**Visit note: FPV freestyle quadcopter, 6-inch**

The customer is a specialist shop that sells ready-built FPV quadcopters to freestyle pilots and repairs them after crashes. It wants its own 6-inch machine, about 200 a year.

**Flying**
- Payload 0.39 kg: a 225 g six-cell battery (22.2 V, XT60 plug) and an action camera of up to 165 g.
- Full-throttle thrust at least six times the all-up weight.
- No more than 550 g without payload.
- Outdoors in dry weather, air up to 35 °C, take-off from grass and gravel. Only the feet may touch flat ground, with at least 4 mm under everything else.

**Carrying**
- Without battery, but with propellers and antenna fitted, it must go into a 420 x 380 x 150 mm case.

**Crashes and repair**
- A broken arm must come off by undoing no more than four screws, without lifting the circuit boards.
- The FPV camera's lens should sit behind the frame's leading edge.
- The pilot sets the camera's tilt by hand, from level to at least 35 degrees.

**What it must accept**
- Stock three-blade propellers, 6 x 3.5, 5 mm bore, hub 7 mm high.
- Motors on the standard seat: four M3 on a 16 mm circle.
- Flight boards on the 30.5 mm square (M3), with the 20 mm square (M2) available too.
- Digital video transmitter, 31 mm square and 17.4 mm high, M2 holes on a 25.5 mm square.
- FPV camera 20 mm wide, two M2 threads on each side, 6 mm apart.
- Video antenna on an SMA socket, 130 mm long.
- Radio receiver with two T-shaped antennas, which must stand at right angles to each other.
- Satellite receiver 18 mm square, with the battery not above it.

Processes and suppliers are open.

**Design reasoning**

**What the brief means in newtons**

At the mass limit the craft weighs (0.55 + 0.39) x 9.81 = 9.2 N. Hovering takes 2.3 N per motor, and six times the weight takes 14 N. I aim for 18 N per motor. That is an estimate for this propeller at 25,000 rpm, to be confirmed on a thrust stand. My mass budget is 430 g dry, so full thrust gives 72 / 0.82 = 88 m/s², which presses the payload down with 0.39 x 88 = 34 N.

**1. Motors in a wide X, so the propellers miss the body**

The blade tips run at 75.9 mm radius. A square X with motors 156 mm apart is the most compact, but its discs reach to about 2 mm from the centreline. The blades turn 36 to 42 mm above the ground, where the top plate and standoffs are. A square of 218 mm clears the body but needs 154 mm arms.

I put the motors 134 mm from the centre, at 35.5 degrees to the cross axis. They stand 218 mm apart across and 156 mm lengthwise. The discs stay 33 mm from the centreline, and the top plate is only 20.3 mm to each side. The price is a gap of 3.7 mm between front and rear discs.

**2. Four separate arms in a sandwich**

A one-piece lower frame has fewer joints, but one broken arm scraps it and everything must come off. Separate arms are clamped between a bottom and a middle plate, each 2.5 mm thick. Each arm has two M3 screws, 15 and 36.5 mm from the centre. One enters a press nut in the root from below. The other passes down through all three layers into a press nut under the bottom plate. A key between the four roots locates them.

At full thrust the outer screw holds 18 x (134 - 15) / 21.5 = 100 N, which is little for M3: 20 MPa on its 5 mm², where even soft stainless yields at 210.

**3. Plates that do not conduct**

Carbon laminate is several times stiffer, but it conducts and shields radio. Here three phase wires lie on every arm, and four antennas work close to the plates. I choose phenolic laminate and make the arms 6 mm thick.

- Stress at the outer screw hole: 18 x 97.5 / (11.6 x 6² / 6) = 25 MPa, about 50 at the hole's edge. The laminate breaks at about 100 (handbook); its fatigue strength has still to be tested on the grade bought.
- Tip deflection beyond the clamp, at 7 GPa and 12.2 mm mean width: 18 x 91.4³ / (3 x 7,000 x 220) = 3 mm.

That deflection is the weak side of the choice. The LED boards on the arms have no copper on their backs, so the same arm outline can be cut from carbon if flight tests call for it.

**4. Body height from the board stack**

From the bottom plate up come the arm (6), middle plate (2.5), nut (2.4), two boards in grommets (12.8) and lock nut (4). The M3 x 22 stack screws end at 28 mm. Standoffs of 30 mm leave 2 mm for the top plate to bend. With all 34 N at the middle of its 52.5 mm span, the 2 mm plate sags 34 x 52.5³ / (48 x 7,000 x 17) = 0.9 mm. The transmitter sits behind the stack, directly on the bottom plate.

**5. A camera that tilts without a pivot**

A pivot with a clamp needs a bracket, and the 20 mm camera already fills the bay. It is held directly between two 3 mm side plates. Two M2 screws a side run in parallel slots, and sliding them in opposite directions tilts the camera from 0 to 40 degrees. The plates stand on tabs in the bottom plate, hook over its nose and enter the top plate. Two cross standoffs tie them.

The lens sets how far forward the plates' front edge and the lower cross standoff lie. With both 1 mm further back, the level lens would stand 0.4 mm proud of the edge and its rim would touch the standoff. The rim swings at √(14² + 7.5²) = 15.9 mm about the tilt axis, and the standoff's centre is √(17.3² + 8.5²) = 19.3 mm from it. That leaves 19.3 - 15.9 - 2.5 = 0.9 mm.

**6. A motor that comes apart with one screw**

| Per motor | Torque | Thrust (estimate) |
|---|---|---|
| Hover at the mass limit | 0.026 N m | 2.3 N |
| Six times weight | 0.16 N m | 14 N |
| Motor, lasting | 0.08 N m | 7 N |
| Motor, peak | 0.2 N m | 18 N |

- **Winding:** a bought 23 x 7 mm stator at 1,350 rpm per volt gives 9.55 / 1,350 = 0.0071 N m per ampere, so peak torque takes about 30 A.
- **Rotor:** a 7075 aluminium bell holds a mild-steel flux ring and 14 magnets, with a 0.25 mm air gap.
- **Bearings:** two 4 x 9 x 4 mm bearings carry a titanium shaft. An O-ring squeezed from 1 to 0.8 mm preloads them.
- **Service:** the 3.99 mm journal slides in the bearings. Removing one M2 screw releases the bell by hand.

**7. Power, heat and leads**

Four motors at peak draw 120 A; the XT60 plug takes 60 A lasting and 180 A in bursts. A 1,000 µF capacitor sits beside the battery pads. The two battery leads are tied to a standoff, so a pull on the plug does not reach the solder.

The speed controller loses about 8 W at 56 A (estimate). The discs do not reach over it, so it relies on the air they stir: at an assumed 60 W/m²K over 0.0038 m², that is a rise of 35 K. In still air it would overheat.

Phase wires run along each arm through an LED board, with two ties per arm. The satellite lead follows the rear right arm inward. The camera's coaxial lead passes under the stack.

**8. Antennas and feet**

Printed PA12 holders grip two straight rear standoffs. One radio antenna lies level and the other stands upright, 2.6 mm behind the level one's tip. The video antenna rises rearward at 36 degrees. The satellite receiver clips to the rear right arm, away from the battery.

The feet are printed shoes on the arm tips. Steel spacers carry the motor screws' force past the plastic.

**How each family is made, at 200 craft a year**

- Plates, arms and key: routed from sheet. Inside corners of tabs and slots get 0.85 mm radius reliefs, because a round cutter leaves them filled.
- Standoffs: turned from 6061, tapped at both ends.
- Motor base and bell: turned, then milled, in 7075. Flux ring and shaft: turned.
- Holders and feet: printed in nylon powder, which needs no mould. Standoff sleeves are slit and reamed to 5.9 mm to grip 6 mm posts.
- Circuit boards: etched and reflowed on FR4. The tape under the LED boards: cut from foam.
- Bought: stators, magnets, bearings, O-rings, propellers, radio and video units, capacitor, plug, fasteners, ties.

**Assembly**

1. Press the nuts into bottom plate and arms; lay in key and arms; fit the short screws.
2. Put the stack screws through the middle plate, then fit it with the four long screws.
3. Build and balance each bell, then assemble the motors.
4. Slide on the feet; fit motors, spacers and screws.
5. Fit speed controller, LED boards, flight controller, transmitter and receiver.
6. Build the camera cage aside and stand it in its slots; fix the standoffs from below.
7. Tie the battery leads; fit capacitor and satellite receiver; close the arm ties; push on the antenna holders.
8. Close the top plate, fit the video antenna, power up through a current limiter and, last, fit the propellers.

To change an arm, undo its two frame screws, cut its inner cable tie, unsolder the three inner wires at its LED board and draw it outward. The rear right arm also carries the satellite receiver and its lead.

**Check against the brief**

| Target | Verdict |
|---|---|
| Payload 0.39 kg | Met: top plate sags 0.9 mm of the 2 mm free |
| Thrust six times weight | To be tested; estimate 72 / 9.2 = 7.8 at the mass limit |
| 550 g dry | To be weighed; budget 430 g |
| Case 420 x 380 x 150 mm | Met: 370 x 339 x 119 mm |
| 4 mm above ground | Not shown with payload: of the 4.5 mm under the arm screws, the arms' sag takes 3 x 2.3 / 18 = 0.4 mm at the motors and more at the feet, so the skids must be 1 mm deeper |
| Arm off with four screws or fewer | Met: two, boards in place |
| Lens behind the leading edge | Not shown until the chosen camera's lens is measured (a longer one needs the plates' front edge and the lower cross standoff further forward); met with the one drawn, if the pilot pushes the camera right back in its slots: by 2.5 mm at 25 degrees and, at worst, by 0.6 mm when level, where the rim reaches 63.7 + 14 = 77.7 mm forward of the craft's centre and the plates' edge beside its top 78.3 mm |
| Tilt from level to 35 degrees | Met: the slots give 0 to 40, and with the camera right back in them the rim of the lens drawn clears the lower cross standoff by 0.9 mm |
| Listed interfaces | Met as drawn: propeller bore 5 mm, motor circle 16, board squares 30.5 and 20, transmitter square 25.5, camera bay 20, SMA socket |
| T antennas at right angles | Met: one lies across the craft, one is vertical |
| Satellite receiver not under the battery | Met: it sits 104 mm out, the battery on the top plate |
| 35 °C air | To be tested in flight |
| Grass and gravel | To be tested; the blades turn 36 mm up |
| 200 a year | Met: 4 craft with 16 motors a week, by processes without moulds |

**Weak spots, all still open**

- The arms are soft for a freestyle craft. Vibration and control tuning need flight tests; if they fail, or the laminate's fatigue strength is too low, the arms must be cut from carbon.
- Front and rear discs pass 3.7 mm apart. The arms' sideways bending in hard turns has to be worked out; if it uses up the gap, the motors must move apart.
- Neither the speed controller nor the LED boards may be loaded on the bench without a fan. The speed controller must still be set to cut the motors back to their lasting torque, which still lifts 4 x 7 / 9.2 = 3 times the weight, when it gets too hot or a burst runs too long; tests have to find both limits, the second on the LED boards.
- There is no fuse. Pulling the plug isolates the battery, but a short can start a fire sooner. A fuse that blows in flight would drop the craft, so freestyle machines do without. Instead, each craft, new or repaired, must first be powered up through a current limiter; a short in a crash remains a risk, and the customer must be asked about it.

The two limits of the motors' cut-back are still to be found, and they hold up the release. So do the skids, the lens, the arms' fatigue and bending, the weighing, the thrust and flight tests, and the customer's answer on the fuse.

design.py (build123d, millimetres) builds the pieces and their assembly, and ends with product, the parts list, where each made piece names the folder of its shop programs. Its other words: bodies: what moves as one, the first standing still; joins: how the copies of a body hold; joints: a tree, each at 0 in the pose drawn; holds_by: the pair that keeps a setting, or hand, or load; flexible: thin and springy; cables: drawn only; order: each copy with the way it comes from, and how far; show: about six seconds of the product at work; yearly: how many are made in a year; spec: the ratings, loads, sizes and flows of such a product; drives: what moves each axis; tools: tool points with their payload; balances: it walks, flies, swims or balances; tolerances: datums, sizes and fits that matter, by piece. Part 1 of 2:

FILE: design.py
import math

from build123d import *


BOTTOM_T, ARM_T, MIDDLE_T, TOP_T, CHEEK_T = 2.5, 6, 2.5, 2, 3
INSIDE_H = 30
Z_ARM = 10  # the skids keep the arm screws 4.5 off the ground
Z_BOTTOM = Z_ARM - BOTTOM_T
Z_DECK = Z_ARM + ARM_T
Z_STACK = Z_DECK + MIDDLE_T
Z_TOP = Z_ARM + INSIDE_H
EDGE_BREAK = 0.4
M3_CLEAR, M2_CLEAR = 3.2, 2.2
M3_SINK, M2_SINK = 6.72, 4.2  # ISO 10642 M3 and DIN 965 M2 heads
RELIEF_R = 0.85  # corner reliefs of tabs and slots
TAB_PLAY = 0.15
PRESS_NUT_HOLE, NUT_RECESS_D, NUT_RECESS_H, NUT_SHANK_H = 4.2, 6.6, 1.7, 1.1

# Layout: +y is the nose
ARM_ANGLE, MOTOR_R = 35.5, 134
ARM_ANGLES = (180 - ARM_ANGLE, ARM_ANGLE, -ARM_ANGLE, 180 + ARM_ANGLE)  # front left, front right, rear right, rear left
INNER_SCREW_R, OUTER_SCREW_R = 15, 36.5
POST_ROWS = ((16.25, 50.5), (15.25, 26.25), (15.25, -26.25), (11.75, -69))
POSTS = [(side * x, y) for x, y in POST_ROWS for side in (-1, 1)]
REAR_POST_X, REAR_POST_Y = POST_ROWS[-1]
STACK, SMALL_STACK, REAR_STACK, REAR_STACK_Y = 30.5, 20, 25.5, -46.25  # standard FPV board patterns
MOTOR_PCD = 16  # standard 16 mm motor seat, 4 x M3

# Right halves of outlines and windows, as (x, y, corner radius)
MIDDLE_HALF = [(0, 15.8, 12), (31.5, 29.3, 4), (37.8, 20.2, 4), (19.5, 0, 8), (37.8, -20.2, 4), (31.5, -29.3, 4), (0, -15.8, 12)]
NOSE_Y, HOOK_Y = 84, 79
BOTTOM_HALF = [(0, NOSE_Y, 30), (15, 81, 0.5), (15, 59, 3), (20.7, 53, 3), (20.7, 48, 3), (15, 42, 3), (15, 36, 3), (22, 29.3, 6),
               (31.5, 29.3, 4), (37.8, 20.2, 4), (19.5, 0, 8), (37.8, -20.2, 4), (31.5, -29.3, 4), (22, -29.3, 6), (15.3, -35.5, 3),
               (15.3, -70.5, 2), (13, -73, 2), (8.5, -73, 2), (5, -70.5, 2)]
BOTTOM_MIDDLE_WINDOWS = [[(0, 64.5, 1), (7.5, 73, 1), (6.5, 77.5, 1)], [(0, 62, 1), (2.2, 59.5, 1), (2.2, 33, 1), (0, 30.5, 1)],
                         [(0, -59.5, 1), (5.5, -65, 1), (3, -67.5, 1)], [(0, 27, 1.5), (5, 21.5, 1.5), (0, 14.5, 1.5)],
                         [(0, -14.5, 1.5), (5, -21.5, 1.5), (0, -28, 1.5)]]
BOTTOM_SIDE_WINDOWS = [[(4.7, 61.5, 1), (7.7, 65.5, 1), (7.7, 51, 1), (11, 47.5, 1), (11, 40, 1), (4.7, 46, 1)],
                       [(4.7, 42, 1), (10.5, 36, 1), (10.5, 30, 1), (4.7, 27, 1)],
                       [(2, -55.5, 1), (6.8, -61, 1), (6.8, -36, 1), (2, -31.5, 1)]]
TOP_HALF = [(0, 54.5, 10), (8, 55.5, 2), (9.5, 56.8, 1), (14.5, 56.8, 1.5), (20.3, 52.8, 2.5), (20.3, 48, 2.5), (14.3, 42, 3), (14.3, 34, 3), (19.5, 29, 2.5),
            (19.5, 23.5, 2.5), (16.3, 19.5, 3), (16.3, -19.5, 3), (19.5, -23.5, 2.5), (19.5, -29, 2.5), (14.5, -35, 3), (14.5, -64, 3),
            (16, -66.5, 2), (16, -71, 2), (13.5, -73.5, 2), (7.8, -73.5, 1.5), (2.5, -64.3, 1.5)]
LEAD_OPENING = [(1.5, 38, 1.5), (5, 34.5, 1.5), (5, 22.5, 1.5), (1.5, 19, 1.5)]
TIE_SLOT_Y, TIE_SLOT = 41, (4, 1.8)
STRAP_SLOTS, STRAP_SLOT_W = ((10.7, 0, 19.3), (10.7, -23, -3.5), (7.5, -55, -29.5)), 3.5  # x, y from, y to

# Arm and key
ROOT_R, ROOT_HALF, NECK_R, NECK_HALF, HEAD_HALF = 7, 7.4, 110, 5, 10.6
HEAD_FROM, HEAD_TO, HEAD_TIP = -9, 14, 25  # from the motor axis
ROOT_PLAY, KEY_LOBE_R, KEY_HOLE, SHAFT_CLEAR = 0.1, 2.2, 5, 7
TIP_WINDOW = [(8, 0, 1.4), (12.5, 8, 1.4), (21.5, 0, 1.4), (12.5, -8, 1.4)]
NECK_WINDOW = [(-9.5, 0, 1.4), (-13, 3.4, 1.4), (-19.5, 0, 1.4), (-13, -3.4, 1.4)]

# Camera cage, in (y, z)
BAY_W, CAMERA_TILT, TILT_RANGE = 20, 25, (0, 40)
CAMERA_Y, CAMERA_Z = 63.7, Z_ARM + 13
CAMERA_SCREW_PITCH, CAMERA_SLOT_W, CAMERA_SLOT_L = 6, 2.4, 8.2
CAMERA_SLOTS = ((-1.15, -6.9), (-1.15, -2.85), (-0.6, 2.85), (-0.6, 6.9))  # rear ends, along and across the lens axis; they end the tilt
CROSS_POSTS, CROSS_POST_D, CROSS_POST_SLIDE = ((66.1, Z_TOP + 1.3), (81, Z_ARM + 4.5)), 5, 2.7
LOWER_TABS, UPPER_TAB = ((54.5, 60), (67.5, 73)), (46, 52)
CHEEK_REAR = [(41.5, Z_TOP, 0), (51.5, Z_ARM + 8.5, 1.5), (47.5, Z_ARM, 0)]
CHEEK_FRONT = [(82.3, Z_BOTTOM, 0.5), (86, Z_ARM + 3.5, 2.5), (71.3, Z_TOP + 5.8, 2.5), (57, Z_TOP + 3.5, 0.5), (57, Z_TOP, 0)]
CHEEK_WINDOW = [(y, Z_ARM + h, 1) for y, h in ((47.3, 25.5), (52, 25.5), (59.3, 9.5), (57.5, 5.5), (53.3, 5.5), (55, 9))]
LENS_POCKET, LENS_POCKET_FROM, LENS_POCKET_H = (10, 20), 10, 1
CAMERA_BODY, CAMERA_BACK, LENS_D, LENS_REACH = (11, 19), 7, 15, 14

# Standoffs
POST_D, POST_WAIST, POST_END, POST_CONE, POST_THREAD = 6, 4.6, 6.2, 1.5, 7

# Motor, heights from the arm's face
BASE_T, BASE_HUB_D, LUG_R, LUG_W = 3.2, 14, 11.5, 5.6
COLUMN_D, COLUMN_TOP, STATOR_SEAT_D, COLUMN_BORE = 11, 13, 12.2, 7.6
BEARING_BORE, BEARING_D, BEARING_W, BEARING_PRESS, LOWER_BEARING_Z = 4, 9, 4, 0.01, 0.5  # 684ZZ
BEARING_SEAM, BALL_TRACK_D, BALL_D, BALL_PLAY = (5.6, 6.2), 6.5, 1.5, 0.02
SEAT_RELIEF = (0.2, 0.4, 0.5)  # depth, land and ramp of the undercut that clears a bearing's corner
STATOR_D, STATOR_H, STATOR_Z, TEETH, TOOTH_W, YOKE_D = 23, 7, 5.8, 12, 2, 13.4
COIL_W, END_TURN_H = (3.3, 5), (0.85, 1.7)  # at the yoke and under the tooth's shoe
AIR_GAP, MAGNETS, MAGNET_ARC, MAGNET_H = 0.25, 14, 19, 8
COMB_R, COMB_PLAY, COMB_CORNER = 12.1, 0.4, 0.78  # teeth in the bell that space the magnets; play in degrees
RING_BORE, RING_D, RING_TOP, RING_PRESS = 25.6, 28.4, 13, 0.05  # the wall carries half a pole's flux at under 1.7 T
GLUE_GAP, LEAD_IN = 0.04, 0.3
BELL_D, BELL_FOOT, BELL_CEILING, BELL_RIM, BELL_RIM_R, BELL_CROWN, SEAT_D, SEAT_Z = 30, 5.3, 15.1, 16.3, 13.8, 18.5, 12.2, 19.5
SPOKE_PAIRS, SPOKE_W, SPOKE_ROOT_R, SPOKE_SWEEP, WINDOW_R, BELL_ANGLE = 5, 1.2, 5.6, 25.5, (6.2, 13.2), 62
WINDOW_FLOOR = BELL_CEILING - 0.1
COLLAR_D, SHAFT_SEAT_D, SHAFT_PRESS = 7.6, 5.2, 0.03
JOURNAL_D = BEARING_BORE - 0.01  # slides in both inner rings, so that the O-ring can preload them and the bell comes off by hand
O_RING_CORD, O_RING_ROOM = 1, 0.8  # squeezed between collar and upper bearing, it preloads both bearings with about 20 N
SHAFT_FOOT, COLLAR_Z = LOWER_BEARING_Z, COLUMN_TOP + O_RING_ROOM
PROP_THREAD, THREAD_FROM, SHAFT_TOP, SHAFT_HOLLOW, RETAINER_TAP = 5, 24, 32.5, (2.5, 8), (2, 6)

# Propeller 6 x 3.5 x 3; rows: radius, leading y, trailing y, leading z, trailing z, thickness, thickness of the trailing edge
HUB_D, HUB_H, HUB_BORE, HUB_DRAFT, BLADES = 13.2, 7, 5.1, 0.6, 3
HUB_POCKET_R, HUB_POCKET_D, HUB_ROOF = 4.6, 1.8, 1.4  # between the blade roots
BLADE_CAMBER = 0.035
BLADE_ROWS = [(3.5, 4.9, -4.9, 5, 1.9, 4.6, 2.2), (6, 4.6, -4.7, 5.5, 1.4, 3.7, 1.6), (9, 5.2, -5.3, 5.9, 1, 2.8, 1), (13, 6.6, -6.8, 6.2, 0.7, 2.3, 0.6),
              (20, 8.4, -8.2, 6.2, 0.7, 1.9, 0.4), (28, 9.2, -8.3, 6.1, 0.7, 1.7, 0.3), (38, 9, -7.6, 5.7, 0.8, 1.5, 0.3), (50, 7.8, -6.9, 5.1, 1, 1.3, 0.3),
              (61, 6, -6.2, 4.5, 1.5, 1.1, 0.3), (69, 4.2, -5.6, 4.1, 1.8, 1, 0.3), (73.5, 2.5, -5.1, 3.8, 2.1, 0.9, 0.3), (75.8, -0.5, -4.6, 3.2, 2.3, 0.7, 0.3)]
PROP_ANGLES, PROP_HANDS = (95, 93, 29.5, 20.5), (-1, 1, -1, 1)  # +1 turns anticlockwise from above

PRINT_PLAY, PRINT_WALL = 0.2, 1.3
FOOT_FROM, SOLE_T, SOLE_RECESS, FOOT_LIP, LIP_FROM, SKID_FROM = -13, 2, 1, 1, 13, 9.5
SKID_SOLE = [(10, 4, 0), (15, 4, 1.5), (19, 0, 1.5), (15, -4, 1.5), (10, -4, 0)]
SPACER_D = 4.5  # takes the motor screw's force past the sole
SLEEVE_D, SLEEVE_SPLIT_Z, STRUT_W = 8.8, Z_ARM + 8.5, 4.6
SLEEVE_BORE, SLEEVE_SLIT, SLEEVE_LEAD_IN = POST_D - 0.1, 0.8, 0.5
ANTENNA_RISE, SMA_Y, SMA_Z, SMA_WALL, SMA_PITCH, SMA_THREAD, SMA_SCREW_D = 36, -76, Z_ARM + 26.6, 2.5, 12, 6.35, 2.5  # SMA, 1/4-36
STEM_D, STEM_END, RADOME_D, ANTENNA_L = 4, 118, 14.4, 129.5
SMA_FLANGE = (16, 5.6, 2)
MOUNT_PLAN = [(11.75, -65.5, 0), (14, -72.5, 0), (6, -83, 0)]
MOUNT_CREST = [(2.2, -65, 1), (7.3, -73.8, 1), (6, -83, 0)]
MOUNT_FLOOR, MOUNT_FACE_HALF, MOUNT_WINDOW = Z_ARM + 16.5, 9.6, (Z_ARM + 14.5, Z_TOP - 3, 4.4)
T_BOSS_D, T_SPAN, T_RING_D, T_RING_W, T_RING_AT, T_WHIP_D, T_LENGTH, T_STEM = 4, 13, 8, 4.5, 9, 1.4, 55, 7.5
T_MOUTH, T_MOUTH_FLARE = 3.6, 0.7
LEVEL_T, UPRIGHT_T = (-11.5, -84, Z_ARM + 4), (14, -88, Z_ARM + 27)  # the upright dipole passes behind the level one's tip
CAP_SLEEVE_H, CAP_SLEEVE_TAPER = 11, (0.5, 5)
CAP_D, CAP_L, CAP_Y, CAP_Z, CAP_BAND, CAP_ARM = 12.5, 20, 39, Z_ARM + 18, (30, 39), (4, 5)
GPS_R, GPS_BOX, GPS_Z, GPS_SIDE, GPS_FLOOR = 104, (23, 22, 8), Z_ARM + 9, 18, 2.5
GPS_LEG_X, GPS_LEG_W, GPS_CLIP_W = 10.1, 2.8, 9
GPS_HOOK, GPS_PRELOAD = 0.8, 0.25  # the hooks' slopes press on the arm's lower edges

# Electronics
BOARD_T, BOARD_HOLE, GROMMET_D, GROMMET_FLANGE, NUT_H = 1.6, 4, 6, 2.4, 2.4
GROMMET_H = 2 * GROMMET_FLANGE + BOARD_T
Z_GROMMETS = (Z_STACK + NUT_H, Z_STACK + NUT_H + GROMMET_H)
Z_ESC, Z_FC = (z + GROMMET_FLANGE for z in Z_GROMMETS)
ESC_HALF = [(9, 27, 1), (10.5, 21, 1), (21.5, 21, 3), (21.5, -21, 3)]
FC_SIDE, USB_Y, VOLTS = 37, 2, 22.2
ESC_SOCKET_X, FC_SOCKETS = -4.5, {"radio": 6, "video": 4.5, "gps": -5.5}  # JST SH
MOTOR_PAD_X, MOTOR_PAD_Y, MOTOR_PAD_HOLE, BATTERY_PAD, BATTERY_PAD_HOLE = 19.6, (2, 6, 10), 1.6, (4.2, 22), 2.8
CAP_PAD, CAP_PAD_HOLE = (2.5, 25.5), 0.9
LED_R, LED_BOARD, LED_PAD_X, LED_PAD_PITCH, TAPE_T = 75, (27, 10, 1), 11.1, 3, 0.5
PHASE_D, BATTERY_D, SIGNAL_D, COAX_D, GPS_LEAD_D = 1.7, 4, 0.8, 1.1, 2.4
SHRINK_R, SHRINK_L, SHRINK_T = 115, 8, 0.3
TIE_R, TIE_TURNS, TIE_W, TIE_T, TIE_RISE = (59.5, 90), (0, 0, 180, 0), 2.5, 0.8, 3.2
LEAD_TIE_Z, LEAD_TIE_HALF = Z_ARM + 20.3, [(4.2, -6.3, 1.9), (5.6, 0.8, 2), (2, 2.9, 2)]
VTX_SIDE, VTX_H, RECEIVER = 31, 17.4, (13, 20, 3.5)
PLUG_AT, PLUG_AIM, PLUG_ACROSS, PLUG_PITCH = (-25, -22, Z_ARM + 84.5), (-0.81, -0.58, 0), (0.57, -0.81, -0.12), 7.2  # XT60
PLUG_BODY, PLUG_SHROUD, PIN_D, CUP_D, CUP_L = (15.8, 8.3, 16), 8, 3.5, 4.3, 4

UP = (Align.CENTER, Align.CENTER, Align.MIN)
DOWN = (Align.CENTER, Align.CENTER, Align.MAX)


def outline(corners):
    """A polygon of (x, y, radius) corners, rounded."""
    turn = sum(a[0] * b[1] - a[1] * b[0] for a, b in zip(corners, corners[1:] + corners[:1]))
    with BuildSketch() as shape:
        Polygon(*[c[:2] for c in (corners if turn > 0 else corners[::-1])], align=None)
        for x, y, r in corners:
            if r:
                fillet(shape.vertices().sort_by_distance((x, y, 0))[0], r)
    return shape.sketch


def both_sides(half):
    """The corners of a right half, with their mirror images."""
    return half + [(-x, y, r) for x, y, r in half[::-1] if x]


def square(pitch, y=0):
    return [(a * pitch / 2, y + b * pitch / 2) for a in (-1, 1) for b in (-1, 1)]


def on_arms(radius):
    return [(radius * math.cos(math.radians(a)), radius * math.sin(math.radians(a))) for a in ARM_ANGLES]


def motor_holes(x=0):
    return [(x + a, b) for a, b in square(MOTOR_PCD / math.sqrt(2))]


def tab_slot(y0, y1, side):
    """A slot for a camera plate's tab, with its corners relieved."""
    w, h, inset = CHEEK_T + 2 * TAB_PLAY, y1 - y0 + 2 * TAB_PLAY, 0.65 * RELIEF_R
    with BuildSketch() as slot:
        with Locations((side * (BAY_W + CHEEK_T) / 2, (y0 + y1) / 2)):
            Rectangle(w, h)
            with GridLocations(w - 2 * inset, h - 2 * inset, 2, 2):
                Circle(RELIEF_R)
    return slot.sketch


def bottom_outline():
    with BuildSketch() as plan:
        add(outline(both_sides(BOTTOM_HALF)))
        for side in (-1, 1):
            with Locations((side * (BAY_W / 2 - TAB_PLAY + 5), HOOK_Y + 5)):
                Rectangle(10, 10, mode=Mode.SUBTRACT)
            with Locations((side * (BAY_W / 2 + 0.5), HOOK_Y + 0.6)):
                Circle(RELIEF_R + 0.1, mode=Mode.SUBTRACT)
    return plan.sketch


def make_bottom_plate():
    with BuildPart() as plate:
        extrude(bottom_outline(), BOTTOM_T)
        with BuildSketch():
            for window in BOTTOM_MIDDLE_WINDOWS:  # two of them under the stack
                add(outline(both_sides(window)))
            for side in (-1, 1):
                for window in BOTTOM_SIDE_WINDOWS:
                    add(outline([(side * x, y, r) for x, y, r in window]))
                for tab in LOWER_TABS:
                    add(tab_slot(*tab, side))
            with Locations(*POSTS, *on_arms(INNER_SCREW_R)):
                Circle(M3_CLEAR / 2)
            with Locations(*on_arms(OUTER_SCREW_R)):
                Circle(PRESS_NUT_HOLE / 2)
            with Locations(*square(REAR_STACK, REAR_STACK_Y), *square(SMALL_STACK, REAR_STACK_Y)):
                Circle(M2_CLEAR / 2)
        extrude(amount=BOTTOM_T, mode=Mode.SUBTRACT)
    return plate.part


def make_middle_plate():
    """Drawn with its countersunk underside up, as it is cut."""
    with BuildPart() as plate:
        extrude(outline(both_sides(MIDDLE_HALF)), MIDDLE_T)
        with Locations((0, 0, MIDDLE_T)):
            with Locations(*on_arms(OUTER_SCREW_R)):
                Hole(M3_CLEAR / 2)
            with Locations(*square(STACK)):
                CounterSinkHole(M3_CLEAR / 2, M3_SINK / 2, counter_sink_angle=90)
            with Locations(*square(SMALL_STACK)):
                CounterSinkHole(M2_CLEAR / 2, M2_SINK / 2, counter_sink_angle=90)
    return plate.part


def make_top_plate():
    with BuildPart() as plate:
        extrude(outline(both_sides(TOP_HALF)), TOP_T)
        chamfer(plate.edges().group_by(Axis.Z)[-1], EDGE_BREAK)
        with BuildSketch():
            add(outline(both_sides(LEAD_OPENING)))
            with Locations((0, TIE_SLOT_Y)):
                SlotOverall(*TIE_SLOT)
            for side in (-1, 1):
                add(tab_slot(*UPPER_TAB, side))
                for x, y0, y1 in STRAP_SLOTS:
                    with Locations((side * x, (y0 + y1) / 2)):
                        RectangleRounded(STRAP_SLOT_W, y1 - y0, 1)
        extrude(amount=TOP_T, mode=Mode.SUBTRACT)
        with Locations((0, 0, TOP_T)):
            with Locations(*POSTS[:2]):
                Hole(M3_CLEAR / 2)
            with Locations(*POSTS[2:]):
                CounterSinkHole(M3_CLEAR / 2, M3_SINK / 2, counter_sink_angle=90)
    return plate.part


def arm_half_width(r):
    return ROOT_HALF + (NECK_HALF - ROOT_HALF) * (r - OUTER_SCREW_R) / (NECK_R - OUTER_SCREW_R)


def arm_outline():
    slope = math.tan(math.radians(ARM_ANGLE))
    half = [(ROOT_R, ROOT_R * slope - ROOT_PLAY, 0.5), ((ROOT_HALF + ROOT_PLAY) / slope, ROOT_HALF, 2), (OUTER_SCREW_R, ROOT_HALF, 30),
            (NECK_R, NECK_HALF, 25), (MOTOR_R + HEAD_FROM, HEAD_HALF, 4), (MOTOR_R + HEAD_TO, HEAD_HALF, 3)]
    return outline(half + [(MOTOR_R + HEAD_TIP, 0, 2.5)] + [(x, -y, r) for x, y, r in half[::-1]])


def make_arm():
    with BuildPart() as arm:
        extrude(arm_outline(), ARM_T)
        chamfer(arm.edges().group_by(Axis.Z)[-1], EDGE_BREAK)
        with BuildSketch():
            with Locations((ROOT_R, 0)):
                Circle(KEY_LOBE_R + ROOT_PLAY)
            with Locations((MOTOR_R, 0)):
                Circle(SHAFT_CLEAR / 2)
                add(outline(TIP_WINDOW))
                add(outline(NECK_WINDOW))
            with Locations((INNER_SCREW_R, 0), (OUTER_SCREW_R, 0), *motor_holes(MOTOR_R)):
                Circle(M3_CLEAR / 2)
        extrude(amount=ARM_T, mode=Mode.SUBTRACT)
        with Locations((INNER_SCREW_R, 0, ARM_T)):
            CounterBoreHole(PRESS_NUT_HOLE / 2, NUT_RECESS_D / 2, NUT_RECESS_H, NUT_RECESS_H + NUT_SHANK_H)
    return arm.part


def make_arm_key():
    """A rhombus whose flats bear on the four roots, with a lobe in each root's notch"""
    flat, a = ROOT_R - ROOT_PLAY, math.radians(ARM_ANGLE)
    with BuildPart() as key:
        with BuildSketch():
            add(outline(both_sides([(0, flat / math.sin(a), 1), (flat / math.cos(a), 0, 1), (0, -flat / math.sin(a), 1)])))
            for angle, centre in zip(ARM_ANGLES, on_arms(ROOT_R)):
                with Locations(Location(centre, angle)):
                    Circle(KEY_LOBE_R)
                    with GridLocations(1, 2 * (KEY_LOBE_R + 1.3), 1, 2), Locations((-0.3, 0)):
                        Circle(1.35, mode=Mode.SUBTRACT)
            Circle(KEY_HOLE / 2, mode=Mode.SUBTRACT)
        extrude(amount=ARM_T)
    return key.part


def cheek_outline():
    """A camera plate seen from the right: x is the craft's y, y its z."""
    lower = [c for y0, y1 in LOWER_TABS for c in ((y0, Z_ARM, 0), (y0, Z_BOTTOM, 0.4), (y1, Z_BOTTOM, 0.4), (y1, Z_ARM, 0))]
    hook = [(HOOK_Y + TAB_PLAY, Z_ARM, 0), (HOOK_Y + TAB_PLAY, Z_BOTTOM, 0.4)]
    upper = [(UPPER_TAB[1], Z_TOP, 0), (UPPER_TAB[1], Z_TOP + TOP_T, 0.4), (UPPER_TAB[0], Z_TOP + TOP_T, 0.4), (UPPER_TAB[0], Z_TOP, 0)]
    inset = 0.65 * RELIEF_R
    roots = [(y + way * inset, Z_ARM - inset) for tab in LOWER_TABS for y, way in zip(tab, (-1, 1))] + [(hook[0][0] - inset, Z_ARM - inset)]
    roots += [(y + way * inset, Z_TOP + inset) for y, way in (*zip(UPPER_TAB, (-1, 1)), (CHEEK_FRONT[-1][0], -1))]
    with BuildSketch() as side:
        add(outline(CHEEK_REAR + lower + hook + CHEEK_FRONT + upper))
        with Locations(*roots):
            Circle(RELIEF_R, mode=Mode.SUBTRACT)
    return side.sketch


def lens_pocket():
    with BuildSketch() as pocket:
        with Locations(Location((CAMERA_Y, CAMERA_Z), CAMERA_TILT)), Locations((LENS_POCKET_FROM + LENS_POCKET[0] / 2, 0)):
            RectangleRounded(*LENS_POCKET, 2)
    return pocket.sketch


def make_camera_plate_left():
    with BuildPart() as plate:
        with BuildSketch():
            add(cheek_outline())
            add(outline(CHEEK_WINDOW), mode=Mode.SUBTRACT)
            with Locations(*CROSS_POSTS):
                Circle(M3_CLEAR / 2, mode=Mode.SUBTRACT)
            with Locations(CROSS_POSTS[0]), Locations((-CROSS_POST_SLIDE / 2, 0)):
                SlotCenterToCenter(CROSS_POST_SLIDE, M3_CLEAR, mode=Mode.SUBTRACT)
            with Locations(Location((CAMERA_Y, CAMERA_Z), CAMERA_TILT)), Locations(*[(x + CAMERA_SLOT_L / 2, row) for x, row in CAMERA_SLOTS]):
                SlotCenterToCenter(CAMERA_SLOT_L, CAMERA_SLOT_W, mode=Mode.SUBTRACT)
        extrude(amount=CHEEK_T)
        with BuildSketch(Plane.XY.offset(CHEEK_T)):
            add(lens_pocket())
        extrude(amount=-LENS_POCKET_H, mode=Mode.SUBTRACT)
    return plate.part


def make_camera_plate_right():
    return mirror(make_camera_plate_left(), Plane.YZ)


def turned(profile):
    """The section of a round piece, as (radius, z) corners."""
    with BuildSketch(Plane.XZ) as section:
        Polygon(*profile, align=None)
    return section.sketch


def post_profile():
    r, waist = POST_D / 2, POST_WAIST / 2
    end = [(r - 0.3, 0), (r, 0.3), (r, POST_END), (waist, POST_END + POST_CONE)]
    return end + [(x, INSIDE_H - z) for x, z in end[::-1]]


def make_standoff():
    """Both ends are knurled and tapped M3."""
    with BuildPart() as post:
        revolve(turned([(0, 0), *post_profile(), (0, INSIDE_H)]), Axis.Z)
        with Locations(Plane.XY.offset(INSIDE_H), Plane.XY.reverse()):
            Hole(1.5, POST_THREAD)
            Hole(1.25, POST_THREAD + 1.5)
    return post.part


def make_rear_standoff():
    """Knurled from end to end, where the antenna sleeves grip it, and tapped M3 at both."""
    with BuildPart() as post:
        Cylinder(POST_D / 2, INSIDE_H, align=UP)
        chamfer(post.edges().filter_by(GeomType.CIRCLE), LEAD_IN)
        with Locations(Plane.XY.offset(INSIDE_H), Plane.XY.reverse()):
            Hole(1.5, POST_THREAD)
            Hole(1.25, POST_THREAD + 1.5)
    return post.part


def make_camera_standoff():
    """Knurled, drilled through, and tapped M3 from both ends."""
    with BuildPart() as post:
        Cylinder(CROSS_POST_D / 2, BAY_W, align=UP)
        chamfer(post.edges().filter_by(GeomType.CIRCLE), 0.3)
        with Locations(Plane.XY.offset(BAY_W), Plane.XY.reverse()):
            Hole(1.5, POST_THREAD)
        Hole(1.25)
    return post.part


def base_outline():
    with BuildSketch() as cross:
        Circle(BASE_HUB_D / 2)
        for angle in (45, -45):
            RectangleRounded(2 * LUG_R, LUG_W, 1.5, rotation=angle)
        fillet([v for v in cross.vertices() if abs(math.hypot(v.X, v.Y) - BASE_HUB_D / 2) < 0.01 and abs(v.Y) > 0.1], 2.2)
    return cross.sketch


def bearing_seat(depth):
    """The wall of a bearing's seat, as (radius, depth) from its mouth."""
    r, (relief, land, ramp) = (BEARING_D - BEARING_PRESS) / 2, SEAT_RELIEF
    return [(r + LEAD_IN, 0), (r, LEAD_IN), (r, depth - land - ramp), (r + relief, depth - land), (r + relief, depth)]


def make_motor_base():
    column = COLUMN_D / 2
    with BuildPart() as base:
        extrude(base_outline(), BASE_T)
        revolve(turned([(0, BASE_T), (STATOR_SEAT_D / 2, BASE_T), (STATOR_SEAT_D / 2, STATOR_Z), (column, STATOR_Z), (column, COLUMN_TOP - 0.3),
                        (column - 0.3, COLUMN_TOP), (0, COLUMN_TOP)]), Axis.Z)
        Hole(COLUMN_BORE / 2)
        for face, way, depth in ((COLUMN_TOP, -1, BEARING_W), (0, 1, LOWER_BEARING_Z + BEARING_W)):
            revolve(turned([(r, face + way * h) for r, h in ((0, 0), *bearing_seat(depth), (0, depth))]), Axis.Z, mode=Mode.SUBTRACT)
        with Locations(*motor_holes()):
            Hole(1.5)
    return base.part


def bell_windows():
    with BuildSketch() as windows:
        Circle(WINDOW_R[1])
        Circle(WINDOW_R[0], mode=Mode.SUBTRACT)
        for side in (-1, 1):
            root, end = Vector(SPOKE_ROOT_R, 0), Vector(BELL_RIM_R, 0).rotate(Axis.Z, side * SPOKE_SWEEP)
            lean = math.degrees(math.atan2((end - root).Y, (end - root).X))
            with PolarLocations(0, SPOKE_PAIRS), Locations((root + end) / 2):
                Rectangle((end - root).length + 0.6, SPOKE_W, rotation=lean, mode=Mode.SUBTRACT)
        fillet([v for v in windows.vertices() if abs(v.Y) > 0.01 or v.X < 10 and v.X > 0], 0.85)
    return windows.sketch


def bell_outside():
    r = BELL_D / 2
    return [(SEAT_D / 2, SEAT_Z), (SEAT_D / 2, BELL_CROWN), (BELL_RIM_R, BELL_RIM + 0.2), (r - 0.6, BELL_RIM), (r, BELL_RIM - 1), (r, BELL_FOOT)]


def bell_inside():
    return [(RING_D / 2 + 0.2, BELL_FOOT), (RING_D / 2, BELL_FOOT + LEAD_IN), (RING_D / 2, RING_TOP), (COMB_R, RING_TOP), (COMB_R, BELL_CEILING),
            (SHAFT_SEAT_D / 2 + LEAD_IN, BELL_CEILING), (SHAFT_SEAT_D / 2, BELL_CEILING + LEAD_IN)]


def magnet_pockets():
    """Each takes the top of one magnet; its corners lie behind the magnet, over the flux ring."""
    inner, outer, start, arc = COMB_R - 2, RING_D / 2 - 0.05, -COMB_PLAY / 2, MAGNET_ARC + COMB_PLAY
    with BuildSketch(mode=Mode.PRIVATE) as pocket:
        with BuildLine():
            near, far = (CenterArc((0, 0), r, start, arc) for r in (inner, outer))
            Line(near @ 0, far @ 0)
            Line(near @ 1, far @ 1)
        make_face()
        fillet(pocket.vertices().sort_by_distance((0, 0, 0))[-2:], COMB_CORNER)
    with BuildSketch() as pockets:
        with PolarLocations(0, MAGNETS):
            add(pocket.sketch)
    return pockets.sketch


def make_bell():
    """The bore of the comb, behind the windows, is the land for balancing putty."""
    with BuildPart() as bell:
        revolve(turned([*bell_outside(), *bell_inside(), (SHAFT_SEAT_D / 2, SEAT_Z)]), Axis.Z)
        with BuildSketch(Plane.XY.offset(WINDOW_FLOOR)):
            add(bell_windows())
        extrude(amount=SEAT_Z, mode=Mode.SUBTRACT)
        with BuildSketch(Plane.XY.offset(RING_TOP)):
            add(magnet_pockets())
        extrude(amount=STATOR_Z + MAGNET_H - RING_TOP, mode=Mode.SUBTRACT)
    return bell.part


def make_flux_ring():
    with BuildPart() as ring:
        with Locations((0, 0, BELL_FOOT)):
            Cylinder((RING_D + RING_PRESS) / 2, RING_TOP - BELL_FOOT, align=UP)
        chamfer(ring.edges().sort_by(Axis.Z)[-1], LEAD_IN)
        Hole(RING_BORE / 2)
    return ring.part


def shaft_profile():
    journal, seat, thread = JOURNAL_D / 2, (SHAFT_SEAT_D + SHAFT_PRESS) / 2, PROP_THREAD / 2
    return [(journal - LEAD_IN, SHAFT_FOOT), (journal, SHAFT_FOOT + LEAD_IN), (journal, COLLAR_Z), (COLLAR_D / 2, COLLAR_Z),
            (COLLAR_D / 2, BELL_CEILING), (seat, BELL_CEILING), (seat, SEAT_Z - 0.7), (thread, SEAT_Z - 0.2), (thread, SHAFT_TOP - 0.5), (thread - 0.5, SHAFT_TOP)]


def make_shaft():
    with BuildPart() as shaft:
        revolve(turned([(0, SHAFT_FOOT), *shaft_profile(), (0, SHAFT_TOP)]), Axis.Z)
        with Locations((0, 0, SHAFT_TOP)):
            Hole(SHAFT_HOLLOW[0] / 2, SHAFT_HOLLOW[1])
        with Locations(Plane.XY.offset(SHAFT_FOOT).reverse()):
            Hole(RETAINER_TAP[0] / 2, RETAINER_TAP[1])
            Hole(0.8, RETAINER_TAP[1] + 1)
    return shaft.part


def make_stator_core():
    with BuildPart() as core:
        with BuildSketch():
            Circle(STATOR_D / 2)
            Circle(STATOR_D / 2 - 0.7, mode=Mode.SUBTRACT)
            with PolarLocations(STATOR_D / 2, TEETH, 180 / TEETH):
                Rectangle(3, 1.3, mode=Mode.SUBTRACT)
            with PolarLocations((STATOR_D + YOKE_D) / 4 - 0.4, TEETH):
                Rectangle((STATOR_D - YOKE_D) / 2, TOOTH_W)
            Circle(YOKE_D / 2)
            Circle((COLUMN_D + GLUE_GAP) / 2, mode=Mode.SUBTRACT)
        extrude(amount=STATOR_H)
    return core.part


def make_winding():
    """Twelve coils, and the ring of their connections below the yoke."""
    inner, outer = YOKE_D / 2 + 0.1, STATOR_D / 2 - 1.1
    with BuildPart() as winding:
        for r, width, build in zip((inner, outer), COIL_W, END_TURN_H):
            with BuildSketch(Plane.YZ.offset(r)), Locations((0, STATOR_H / 2)):
                RectangleRounded(width, STATOR_H + 2 * build, build + 0.3)
        coil = loft(mode=Mode.PRIVATE)
        with PolarLocations(0, TEETH):
            add(coil)
            with Locations((STATOR_D / 4, 0, 0)):
                Box(STATOR_D / 2, TOOTH_W, STATOR_H, align=UP, mode=Mode.SUBTRACT)
        with Locations((0, 0, -0.9)):
            Torus(inner + 1, 0.6)
    return winding.part


def make_magnet():
    with BuildPart() as magnet:
        with BuildSketch(Plane.XZ), Locations((STATOR_D / 2 + AIR_GAP, 0)):
            Rectangle((RING_BORE - STATOR_D) / 2 - AIR_GAP - 0.02, MAGNET_H, align=(Align.MIN, Align.CENTER))
        revolve(axis=Axis.Z, revolution_arc=MAGNET_ARC)
    return magnet.part


def make_o_ring():
    with BuildPart() as ring:
        Torus((BEARING_BORE + O_RING_CORD) / 2, O_RING_CORD / 2)
    return ring.part


def make_lead_sleeve():
    """Heat-shrink over a motor's three wires; z = 0 is the arm's face."""
    with BuildPart() as sleeve:
        with BuildSketch(Plane.YZ), Locations((0, PHASE_D / 2 + SHRINK_T)):
            SlotOverall(3 * PHASE_D + 0.1 + 2 * SHRINK_T, PHASE_D + 2 * SHRINK_T)
            SlotOverall(3 * PHASE_D + 0.1, PHASE_D, mode=Mode.SUBTRACT)
        extrude(amount=SHRINK_L / 2, both=True)
    return sleeve.part


def make_ring(bore, outside, width):
    """A plain bought ring: a washer or a spacer."""
    with BuildPart() as ring:
        Cylinder(outside / 2, width, align=UP)
        Hole(bore / 2)
    return ring.part


def make_outer_race():
    """With its two shields, and its row of balls as one ring"""
    with BuildPart() as race:
        add(make_ring(BEARING_SEAM[1], BEARING_D, BEARING_W))
        with Locations((0, 0, BEARING_W / 2)):
            Torus(BALL_TRACK_D / 2, BALL_D / 2)
    return race.part


def make_inner_race():
    with BuildPart() as race:
        add(make_ring(BEARING_BORE, BEARING_SEAM[0], BEARING_W))
        with Locations((0, 0, BEARING_W / 2)):
            Torus(BALL_TRACK_D / 2, BALL_D / 2 + BALL_PLAY, mode=Mode.SUBTRACT)
    return race.part


def camber_point(row, s):
    """The blade's mean line at one row; s runs from 0 at the trailing edge to 1 at the leading edge."""
    r, lead_y, trail_y, lead_z, trail_z = row[:5]
    return Vector(r, trail_y + s * (lead_y - trail_y), trail_z + s * (lead_z - trail_z) + 4 * BLADE_CAMBER * (lead_y - trail_y) * s * (1 - s))


def blade_section(row):
    """An aerofoil with a round nose, thickest at a third of its chord."""
    thickness, edge = row[5:]
    stations, points = [k / 6 for k in range(-6, 7)], []
    for u in stations:
        half = 1.3 * (thickness - 0.6 * edge) * u * (1 - u * u) + edge * u / 2
        points.append(camber_point(row, 1 - u * u) + Vector(0, 0, half))
    return Face(Wire([Edge.make_spline(points, parameters=stations), Edge.make_line(points[-1], points[0])]))


def make_propeller_ccw():
    taper = HUB_H * math.tan(math.radians(HUB_DRAFT))
    with BuildPart() as propeller:
        Cone(HUB_D / 2, HUB_D / 2 - taper, HUB_H, align=UP)
        blade = loft([blade_section(row) for row in BLADE_ROWS], mode=Mode.PRIVATE)
        with PolarLocations(0, BLADES):
            add(blade)
        Cone(HUB_BORE / 2 + taper, HUB_BORE / 2, HUB_H, align=UP, mode=Mode.SUBTRACT)
        with PolarLocations(HUB_POCKET_R, BLADES, 180 / BLADES):
            Cone(HUB_POCKET_D / 2, HUB_POCKET_D / 2 - taper, HUB_H - HUB_ROOF, align=UP, mode=Mode.SUBTRACT)
    return propeller.part


def make_propeller_cw():
    return mirror(make_propeller_ccw(), Plane.XZ)


def head_outline(grow, start):
    """The arm's head, grown by a wall or by play, about the motor axis."""
    half, shoulder = HEAD_HALF + grow, HEAD_TO + 0.41 * grow
    return outline([(start, half, 0), (shoulder, half, 3 + grow), (HEAD_TIP + 1.43 * grow, 0, 2.5 + grow), (shoulder, -half, 3 + grow), (start, -half, 0)])


def make_foot():
    """A shoe that slides on over the arm's tip; z = 0 is the arm's underside."""
    grow = PRINT_PLAY + PRINT_WALL
    with BuildPart() as foot:
        with BuildSketch(Plane.XY.offset(-SOLE_T)) as plan:
            add(head_outline(grow, FOOT_FROM))
            fillet(plan.vertices().group_by(Axis.X)[0], 1.2)
        extrude(amount=SOLE_T + ARM_T + PRINT_PLAY + FOOT_LIP)
        chamfer([e for e in foot.edges().group_by(Axis.Z)[-1] if e.center().X > LIP_FROM], 0.5)
        for z, skid in ((-SOLE_T, head_outline(grow, SKID_FROM)), (-Z_ARM, outline(SKID_SOLE))):  # skid
            with BuildSketch(Plane.XY.offset(z)):
                add(skid)
        loft()
        extrude(head_outline(PRINT_PLAY, FOOT_FROM - 1), ARM_T + PRINT_PLAY, mode=Mode.SUBTRACT)
        with BuildSketch(Plane.XY.offset(ARM_T)):
            with Locations((LIP_FROM, 0)):
                Rectangle(40, 40, align=(Align.MAX, Align.CENTER))
            add(outline(TIP_WINDOW))
        extrude(amount=2 * FOOT_LIP, mode=Mode.SUBTRACT)
        with Locations(Plane.XY.offset(-SOLE_T).reverse()):
            Hole(SHAFT_CLEAR / 2, SOLE_T)
            with Locations(*motor_holes()):
                CounterBoreHole((SPACER_D + PRINT_PLAY) / 2, 3.1, SOLE_RECESS, SOLE_T)
    return foot.part


SMA_PLANE = Plane((0, SMA_Y, SMA_Z), x_dir=(1, 0, 0), z_dir=(0, -math.cos(math.radians(ANTENNA_RISE)), math.sin(math.radians(ANTENNA_RISE))))
SMA_SCREWS = [(0, -SMA_PITCH / 2), (0, SMA_PITCH / 2)]


# A T antenna lies along its own z, with its stem along x and the gaps of its clips toward y
LEVEL_T_PLANE = Plane(LEVEL_T, x_dir=(0, 1, 0), z_dir=(-1, 0, 0))
UPRIGHT_T_PLANE = Plane(UPRIGHT_T, x_dir=(0, 1, 0), z_dir=(0, 0, -1))


def t_clips(plane, roots):
    """Two clips for a T antenna, each on a strut from one of the roots."""
    lip = math.sqrt(T_BOSS_D ** 2 - T_MOUTH ** 2) / 2 + 0.4
    mouth = [(T_MOUTH / 2, 0, 0), (T_MOUTH / 2, lip, 0), (T_MOUTH / 2 + T_MOUTH_FLARE, T_RING_D / 2, 0)]
    with BuildPart(mode=Mode.PRIVATE) as ring:
        Cylinder(T_RING_D / 2, T_RING_W)
        chamfer(ring.edges().filter_by(GeomType.CIRCLE), 0.8)
    with BuildPart() as clips:
        for root, way in zip(map(Vector, roots), (1, -1)):
            strut = plane.from_local_coords((T_RING_D / 2 - 0.5, 0, way * T_RING_AT)) - root
            with BuildSketch(Plane(root, z_dir=strut)):
                RectangleRounded(STRUT_W, STRUT_W, 1.2)
            extrude(amount=strut.length)
            with Locations(plane), Locations((0, 0, way * T_RING_AT)):
                add(ring.part)
        with BuildSketch(plane):
            Circle(T_BOSS_D / 2)
            add(outline(both_sides(mouth)))
        extrude(amount=T_RING_AT + T_RING_W, both=True, mode=Mode.SUBTRACT)
    return clips.part


def sleeve_bore(z0, z1, slit_way):
    """The room in a sleeve from z0 to z1, with a lead-in at each end and a slit toward the angle given."""
    r, c = SLEEVE_BORE / 2, SLEEVE_LEAD_IN
    with BuildPart() as bore:
        revolve(turned([(0, z0), (r + c, z0), (r, z0 + c), (r, z1 - c), (r + c, z1), (0, z1)]), Axis.Z)
        with Locations((0, 0, z0)):
            Box(SLEEVE_D / 2 + 0.5, SLEEVE_SLIT, z1 - z0, rotation=(0, 0, slit_way), align=(Align.MIN, Align.CENTER, Align.MIN))
    return bore.part


def make_antenna_mount():
    """Two sleeves on the rear standoffs, a slanted face for the SMA socket, and the clips of the upright T antenna."""
    upper, lower = (SMA_PLANE.from_local_coords((0, s, 0)) for s in (MOUNT_FACE_HALF, -MOUNT_FACE_HALF))
    clips = t_clips(UPRIGHT_T_PLANE, [(REAR_POST_X - 0.5, REAR_POST_Y - 3.5, z) for z in (MOUNT_FLOOR + 2.5, Z_TOP - 4.8)])
    bore = sleeve_bore(SLEEVE_SPLIT_Z, Z_TOP, 90)
    with BuildPart() as mount:
        with BuildSketch(Plane.XY.offset(MOUNT_FLOOR)):
            add(outline(both_sides(MOUNT_PLAN)))
        extrude(amount=Z_TOP - MOUNT_FLOOR)
        with BuildSketch(Plane.XY.offset(Z_TOP - 1)):
            add(outline(both_sides(MOUNT_CREST)))
        extrude(amount=TOP_T + 4)
        with BuildSketch(Plane.YZ):
            add(outline([(-60, MOUNT_FLOOR, 0), (-60, Z_TOP + 1.5, 0), (upper.Y, upper.Z, 1.5), (lower.Y, lower.Z, 1.5), (lower.Y + 4, MOUNT_FLOOR, 0)]))
        extrude(amount=20, both=True, mode=Mode.INTERSECT)
        add(clips)
        with Locations(*[(x, y, SLEEVE_SPLIT_Z) for x, y in POSTS[-2:]]):
            Cylinder(SLEEVE_D / 2, Z_TOP - SLEEVE_SPLIT_Z, align=UP)
        with Locations(*POSTS[-2:]):
            add(bore, mode=Mode.SUBTRACT)
        for side in (-1, 1):
            with BuildSketch(Plane.YZ.offset(side * (REAR_POST_X + 1))), Locations((REAR_POST_Y, (MOUNT_WINDOW[0] + MOUNT_WINDOW[1]) / 2)):
                RectangleRounded(MOUNT_WINDOW[2], MOUNT_WINDOW[1] - MOUNT_WINDOW[0], 1.8)
            extrude(amount=side * SLEEVE_D, mode=Mode.SUBTRACT)
        with BuildSketch(SMA_PLANE.offset(-SMA_WALL)):
            SlotOverall(SMA_FLANGE[0] + 2 * PRINT_PLAY, SMA_FLANGE[1] + 2 * PRINT_PLAY, rotation=90)
        extrude(amount=-20, mode=Mode.SUBTRACT)
        with Locations(SMA_PLANE):
            Hole(SMA_THREAD / 2 + PRINT_PLAY)
            with Locations(*SMA_SCREWS):
                Hole(SMA_SCREW_D / 2 + PRINT_PLAY, SMA_WALL + 1)
    return mount.part


def make_antenna_holder():
    """Two short sleeves and a bridge, with the clips of the level T antenna."""
    clips = t_clips(LEVEL_T_PLANE, [(-REAR_POST_X - 2, REAR_POST_Y - 2.5, LEVEL_T[2]), (0, REAR_POST_Y - 2.5, LEVEL_T[2])])
    bore = sleeve_bore(Z_ARM, SLEEVE_SPLIT_Z, 90)
    with BuildPart() as holder:
        with Locations(*[(x, y, Z_ARM) for x, y in POSTS[-2:]]):
            Cylinder(SLEEVE_D / 2, SLEEVE_SPLIT_Z - Z_ARM, align=UP)
        with Locations((0, REAR_POST_Y - 2, Z_ARM)):
            Box(2 * REAR_POST_X, 3, 6.5, align=UP)
        add(clips)
        with Locations(*POSTS[-2:]):
            add(bore, mode=Mode.SUBTRACT)
    return holder.part


def make_capacitor_holder():
    """A sleeve for the second left standoff, with a band round the capacitor."""
    post, foot, r = Vector(POSTS[2]), Z_TOP - CAP_SLEEVE_H, SLEEVE_D / 2
    arm = Vector(-CAP_D / 2 + 1, sum(CAP_BAND) / 2) - post
    bore, (taper, taper_h) = sleeve_bore(foot, Z_TOP, -90), CAP_SLEEVE_TAPER
    with BuildPart() as holder:
        with Locations((post.X, post.Y, foot)):
            Cone(r - taper, r, taper_h, align=UP)
        with Locations((post.X, post.Y, foot + taper_h)):
            Cylinder(r, CAP_SLEEVE_H - taper_h, align=UP)
        with BuildSketch(Plane.XY.offset(foot + 0.6)), Locations(post + arm / 2):
            Rectangle(arm.length, CAP_ARM[0], rotation=math.degrees(math.atan2(arm.Y, arm.X)))
        extrude(amount=CAP_ARM[1])
        with Locations((0, sum(CAP_BAND) / 2, CAP_Z)):
            Cylinder(CAP_D / 2 + PRINT_PLAY + PRINT_WALL, CAP_BAND[1] - CAP_BAND[0], rotation=(90, 0, 0))
            Cylinder(CAP_D / 2 + PRINT_PLAY, CAP_L, rotation=(90, 0, 0), mode=Mode.SUBTRACT)
        with Locations(post):
            add(bore, mode=Mode.SUBTRACT)
    return holder.part


def make_gps_holder():
    """A tray on two pairs of legs that fit the arm's taper and straddle its wires; a springy pair between them hooks under the arm and pulls the tray down."""
    length, width, height = GPS_BOX
    floor, half = GPS_Z - Z_ARM, arm_half_width(GPS_R)
    inner, tip = half + PRINT_PLAY, half - GPS_HOOK + PRINT_PLAY
    slope_top = PRINT_PLAY + GPS_PRELOAD
    clip = [(inner, floor), (inner, slope_top), (tip, slope_top - GPS_HOOK), (tip, -0.7), (inner + 0.2, -2.2), (inner + PRINT_WALL, -2.2), (inner + PRINT_WALL, floor)]
    with BuildPart() as holder:
        for x in (GPS_R - GPS_LEG_X, GPS_R + GPS_LEG_X):
            outer = (half if x < GPS_R else half + 2) + PRINT_WALL + 0.4
            leg = [(NECK_HALF - 1, floor), (NECK_HALF - 1, 1), (outer, 1), (width / 2 - 1, ARM_T), (width / 2 - 1, floor)]
            with BuildSketch(Plane.YZ.offset(x - GPS_LEG_W / 2)):
                for side in (-1, 1):
                    add(outline([(side * y, z, 0) for y, z in leg]))
            extrude(amount=GPS_LEG_W)
        extrude(arm_outline(), ARM_T, mode=Mode.SUBTRACT)
        with BuildSketch(Plane.YZ.offset(GPS_R - GPS_CLIP_W / 2)):
            for side in (-1, 1):
                add(outline([(side * y, z, 0) for y, z in clip]))
        extrude(amount=GPS_CLIP_W)
        with BuildSketch(Plane.XY.offset(floor)), Locations((GPS_R, 0)):
            RectangleRounded(length, width, 1)
        extrude(amount=height)
        with Locations((GPS_R, 0, floor + GPS_FLOOR)):
            Box(GPS_SIDE + 2 * PRINT_PLAY, GPS_SIDE + 2 * PRINT_PLAY, height, align=UP, mode=Mode.SUBTRACT)
            with Locations((-length / 2, 0, 1)):
                Box(length / 2, 5, height, align=UP, mode=Mode.SUBTRACT)
    return holder.part


def make_speed_controller():
    with BuildPart() as board:
        extrude(outline(both_sides(ESC_HALF)), BOARD_T)
        with Locations(*square(STACK)):
            Hole(BOARD_HOLE / 2)
        with Locations(*[(side * BATTERY_PAD[0], BATTERY_PAD[1]) for side in (-1, 1)]):
            Hole(BATTERY_PAD_HOLE / 2)
        with Locations(*[(side * CAP_PAD[0], CAP_PAD[1]) for side in (-1, 1)]):
            Hole(CAP_PAD_HOLE / 2)
        with Locations(*[(a * MOTOR_PAD_X, b * y) for a in (-1, 1) for b in (-1, 1) for y in MOTOR_PAD_Y]):
            Hole(MOTOR_PAD_HOLE / 2)
    return board.part


def make_flight_controller():
    with BuildPart() as board:
        with BuildSketch():
            RectangleRounded(FC_SIDE, FC_SIDE, 3)
        extrude(amount=BOARD_T)
        with Locations(*square(STACK)):
            Hole(BOARD_HOLE / 2)
    return board.part


def make_strip(thickness):
    with BuildPart() as strip:
        with BuildSketch():
            RectangleRounded(*LED_BOARD[:2], 1)
        extrude(amount=thickness)
    return strip.part


def make_led_board():
    return make_strip(LED_BOARD[2])


def make_led_tape():
    """Sticks the board to the arm; the board has no copper on its back"""
    return make_strip(TAPE_T)


def make_grommet():
    with BuildPart() as grommet:
        Cylinder(BOARD_HOLE / 2, GROMMET_H, align=UP)
        with Locations((0, 0, 0), (0, 0, GROMMET_FLANGE + BOARD_T)):
            Cylinder(GROMMET_D / 2, GROMMET_FLANGE, align=UP)
        Hole(1.5)
    return grommet.part

def make_cable_tie(r, lead=0):
    """Round the arm and its wires, and on the side away from its head round a further lead of that diameter."""
    half = arm_half_width(r - TIE_W / 2)
    with BuildPart() as tie:
        with BuildSketch(Plane.YZ):
            for grow, mode in ((TIE_T, Mode.ADD), (0, Mode.SUBTRACT)):
                right, left = ([(side * (half + grow), -grow, grow), (side * (half + grow), ARM_T + d + (0.7 if d else 0.4) * grow, 1 + grow),
                                (side * (3.7 + 0.4 * grow), ARM_T + TIE_RISE + grow, 1 + grow)] for side, d in ((1, lead), (-1, 0)))
                add(outline(right + left[::-1]), mode=mode)
        extrude(amount=TIE_W / 2, both=True)
        with Locations((0, -half - 2.2, ARM_T / 2)):
            Box(4.4, 3.6, 4.2)
    return tie.part


def make_lead_tie():
    """Slants round a standoff and both battery leads, so that a pull on the plug doesn't reach the pads"""
    with BuildPart() as tie:
        with BuildSketch():
            add(outline(both_sides(LEAD_TIE_HALF)))
            offset(amount=TIE_T)
            add(outline(both_sides(LEAD_TIE_HALF)), mode=Mode.SUBTRACT)
        extrude(amount=TIE_W / 2, both=True)
        with Locations((0, LEAD_TIE_HALF[-1][1] + 2.4, 0)):
            Box(4.2, 3.6, 4.4)
    return tie.part


def make_camera():
    """About its tilt axis, looking along +y"""
    with BuildPart() as camera:
        with BuildSketch(Plane.XZ.offset(CAMERA_BACK)):
            RectangleRounded(BAY_W, CAMERA_BODY[1], 2)
        extrude(amount=-CAMERA_BODY[0])
        with BuildSketch():
            Polygon((0, 0), (6, 0), (6, 8), (LENS_D / 2, 9), (LENS_D / 2, LENS_REACH), (6.3, LENS_REACH), (4, LENS_REACH - 1.2), (0, LENS_REACH - 0.4), align=None)
        revolve(axis=Axis.Y)
        with BuildSketch(Plane.XZ.offset(-LENS_REACH)):
            for r in (7, 6.3, 5.6):  # rings of the lens hood
                Circle(r)
                Circle(r - 0.3, mode=Mode.SUBTRACT)
        extrude(amount=0.6, mode=Mode.SUBTRACT)
        for side in (-1, 1):
            with Locations(Plane((side * BAY_W / 2, 0, 0), x_dir=(0, 0, 1), z_dir=(side, 0, 0))), GridLocations(CAMERA_SCREW_PITCH, 1, 2, 1):
                Hole(1, 4)
    return camera.part


def make_video_transmitter():
    """One bought unit: three decks with shields between them, on four posts."""
    with BuildPart() as unit:
        for z in (4.5, 9.5, 14.5):
            with BuildSketch(Plane.XY.offset(z)):
                RectangleRounded(VTX_SIDE, VTX_SIDE, 2.7)
            extrude(amount=1.2)
        with Locations((0, 0, 2.5)):
            Box(VTX_SIDE - 3, 18, VTX_H - 3.5, align=UP)
            Box(18, VTX_SIDE - 3, VTX_H - 3.5, align=UP)
        with Locations(*square(REAR_STACK)):
            Cylinder(2.3, VTX_H, align=UP)
            Hole(M2_CLEAR / 2)
    return unit.part


def make_receiver():
    with BuildPart() as unit:
        Box(*RECEIVER, align=UP)
        fillet(unit.edges().filter_by(Axis.Y), 1)
    return unit.part


def make_gps_board():
    with BuildPart() as unit:
        Box(GPS_SIDE, GPS_SIDE, GPS_BOX[2] - GPS_FLOOR - 0.5, align=UP)
    return unit.part


def make_gps_patch():
    with BuildPart() as patch:
        with BuildSketch():
            RectangleRounded(GPS_SIDE - 2, GPS_SIDE - 2, 1)
        extrude(amount=4)
        with Locations((1.5, 0, 4)):
            Cylinder(1, 0.4, align=UP)
    return patch.part


def make_capacitor():
    with BuildPart() as can:
        Cylinder(CAP_D / 2, CAP_L)
        fillet(can.edges().filter_by(GeomType.CIRCLE), 0.7)
    return can.part


def make_sma_socket():
    with BuildPart() as socket:
        with BuildSketch(Plane.XY.offset(-SMA_WALL)):
            SlotOverall(*SMA_FLANGE[:2], rotation=90)
        extrude(amount=-SMA_FLANGE[2])
        revolve(turned([(0, -9), (2, -9), (2, -SMA_WALL), (SMA_THREAD / 2, -SMA_WALL), (SMA_THREAD / 2, 6), (0, 6)]), Axis.Z)
        with Locations(*SMA_SCREWS):
            Hole(SMA_SCREW_D / 2)
    return socket.part


def make_antenna_nut():
    with BuildPart() as nut:
        revolve(turned([(SMA_THREAD / 2, 2.3), (4, 2.3), (4.4, 2.7), (4.4, 8.6), (4, 9), (0, 9), (0, 6), (SMA_THREAD / 2, 6)]), Axis.Z)
        with PolarLocations(4.5, 18):  # diamond knurl
            Box(0.5, 0.5, 20, rotation=(0, 0, 45), mode=Mode.SUBTRACT)
        for z in (3.9, 5.1, 6.3, 7.5):
            revolve(turned([(4.2, z), (4.6, z - 0.4), (4.6, z + 0.4)]), Axis.Z, mode=Mode.SUBTRACT)
    return nut.part


def make_antenna_stem():
    with BuildPart() as stem:
        revolve(turned([(0, 9), (3.5, 9), (3.5, 25), (3.3, 26), (3.3, 35), (STEM_D / 2, 37), (STEM_D / 2, STEM_END - 2), (2.6, STEM_END),
                        (2.6, STEM_END + 1), (6, STEM_END + 1), (6, ANTENNA_L - 1), (0, ANTENNA_L - 1)]), Axis.Z)
    return stem.part


def make_antenna_cap():
    r, z0, z1 = RADOME_D / 2, STEM_END, ANTENNA_L
    with BuildPart() as cap:
        revolve(turned([(2.6, z0), (r - 1.2, z0), (r, z0 + 1.2), (r, z1 - 2.8), (r + 0.6, z1 - 2.4), (r + 0.6, z1 - 0.6), (r, z1), (r - 1.2, z1),
                        (r - 1.5, z1 - 0.3), (2.8, z1 - 0.3), (2.5, z1), (0, z1),
                        (0, z1 - 1), (r - 1, z1 - 1), (r - 1, z0 + 1), (2.6, z0 + 1)]), Axis.Z)
    return cap.part


def make_t_antenna():
    with BuildPart() as tee:
        Cylinder(T_BOSS_D / 2, 2 * T_RING_AT + T_RING_W)
        with BuildSketch(Plane.XZ):
            add(outline([(-2.5, -T_SPAN / 2, 1), (2, -T_SPAN / 2, 1), (4, -2, 2), (T_STEM, -1.7, 1), (T_STEM, 1.7, 1), (4, 2, 2), (2, T_SPAN / 2, 1), (-2.5, T_SPAN / 2, 1)]))
        extrude(amount=T_BOSS_D / 2 + 0.1, both=True)
    return tee.part


def make_t_whip():
    with BuildPart() as whip:
        with Locations((0, 0, T_RING_AT + T_RING_W / 2)):
            Cylinder(T_WHIP_D / 2, (T_LENGTH - T_RING_W) / 2 - T_RING_AT, align=UP)
    return whip.part


def plug_outline(grow):
    x, y = PLUG_BODY[0] / 2 + grow, PLUG_BODY[1] / 2 + grow
    return outline([(x, y, 0.6), (-x + 2.8, y, 0.6), (-x, y - 2.6, 0.6), (-x, -y + 2.6, 0.6), (-x + 2.8, -y, 0.6), (x, -y, 0.6)])


def make_plug():
    """XT60 male; its mouth is at z = 0."""
    with BuildPart() as plug:
        extrude(plug_outline(0), -PLUG_BODY[2])
        with BuildSketch(Plane.XY.offset(-PLUG_BODY[2])):
            add(plug_outline(0.3))
        extrude(amount=2)
        extrude(plug_outline(-0.8), -8, mode=Mode.SUBTRACT)
        with GridLocations(PLUG_PITCH, 1, 2, 1):
            Hole(PIN_D / 2)
    return plug.part


def make_plug_pin():
    with BuildPart() as pin:
        with Locations((0, 0, -PLUG_BODY[2])):
            Cylinder(PIN_D / 2, PLUG_BODY[2] - 1, align=UP)
            Cylinder(CUP_D / 2, CUP_L, align=DOWN)
        chamfer(pin.edges().sort_by(Axis.Z)[-1], 0.4)
        with Locations((0, 0, -1)):
            Hole(0.8, 5)
            for angle in (0, 90):
                Box(4, 0.4, 5, rotation=(0, 0, angle), align=DOWN, mode=Mode.SUBTRACT)
    return pin.part
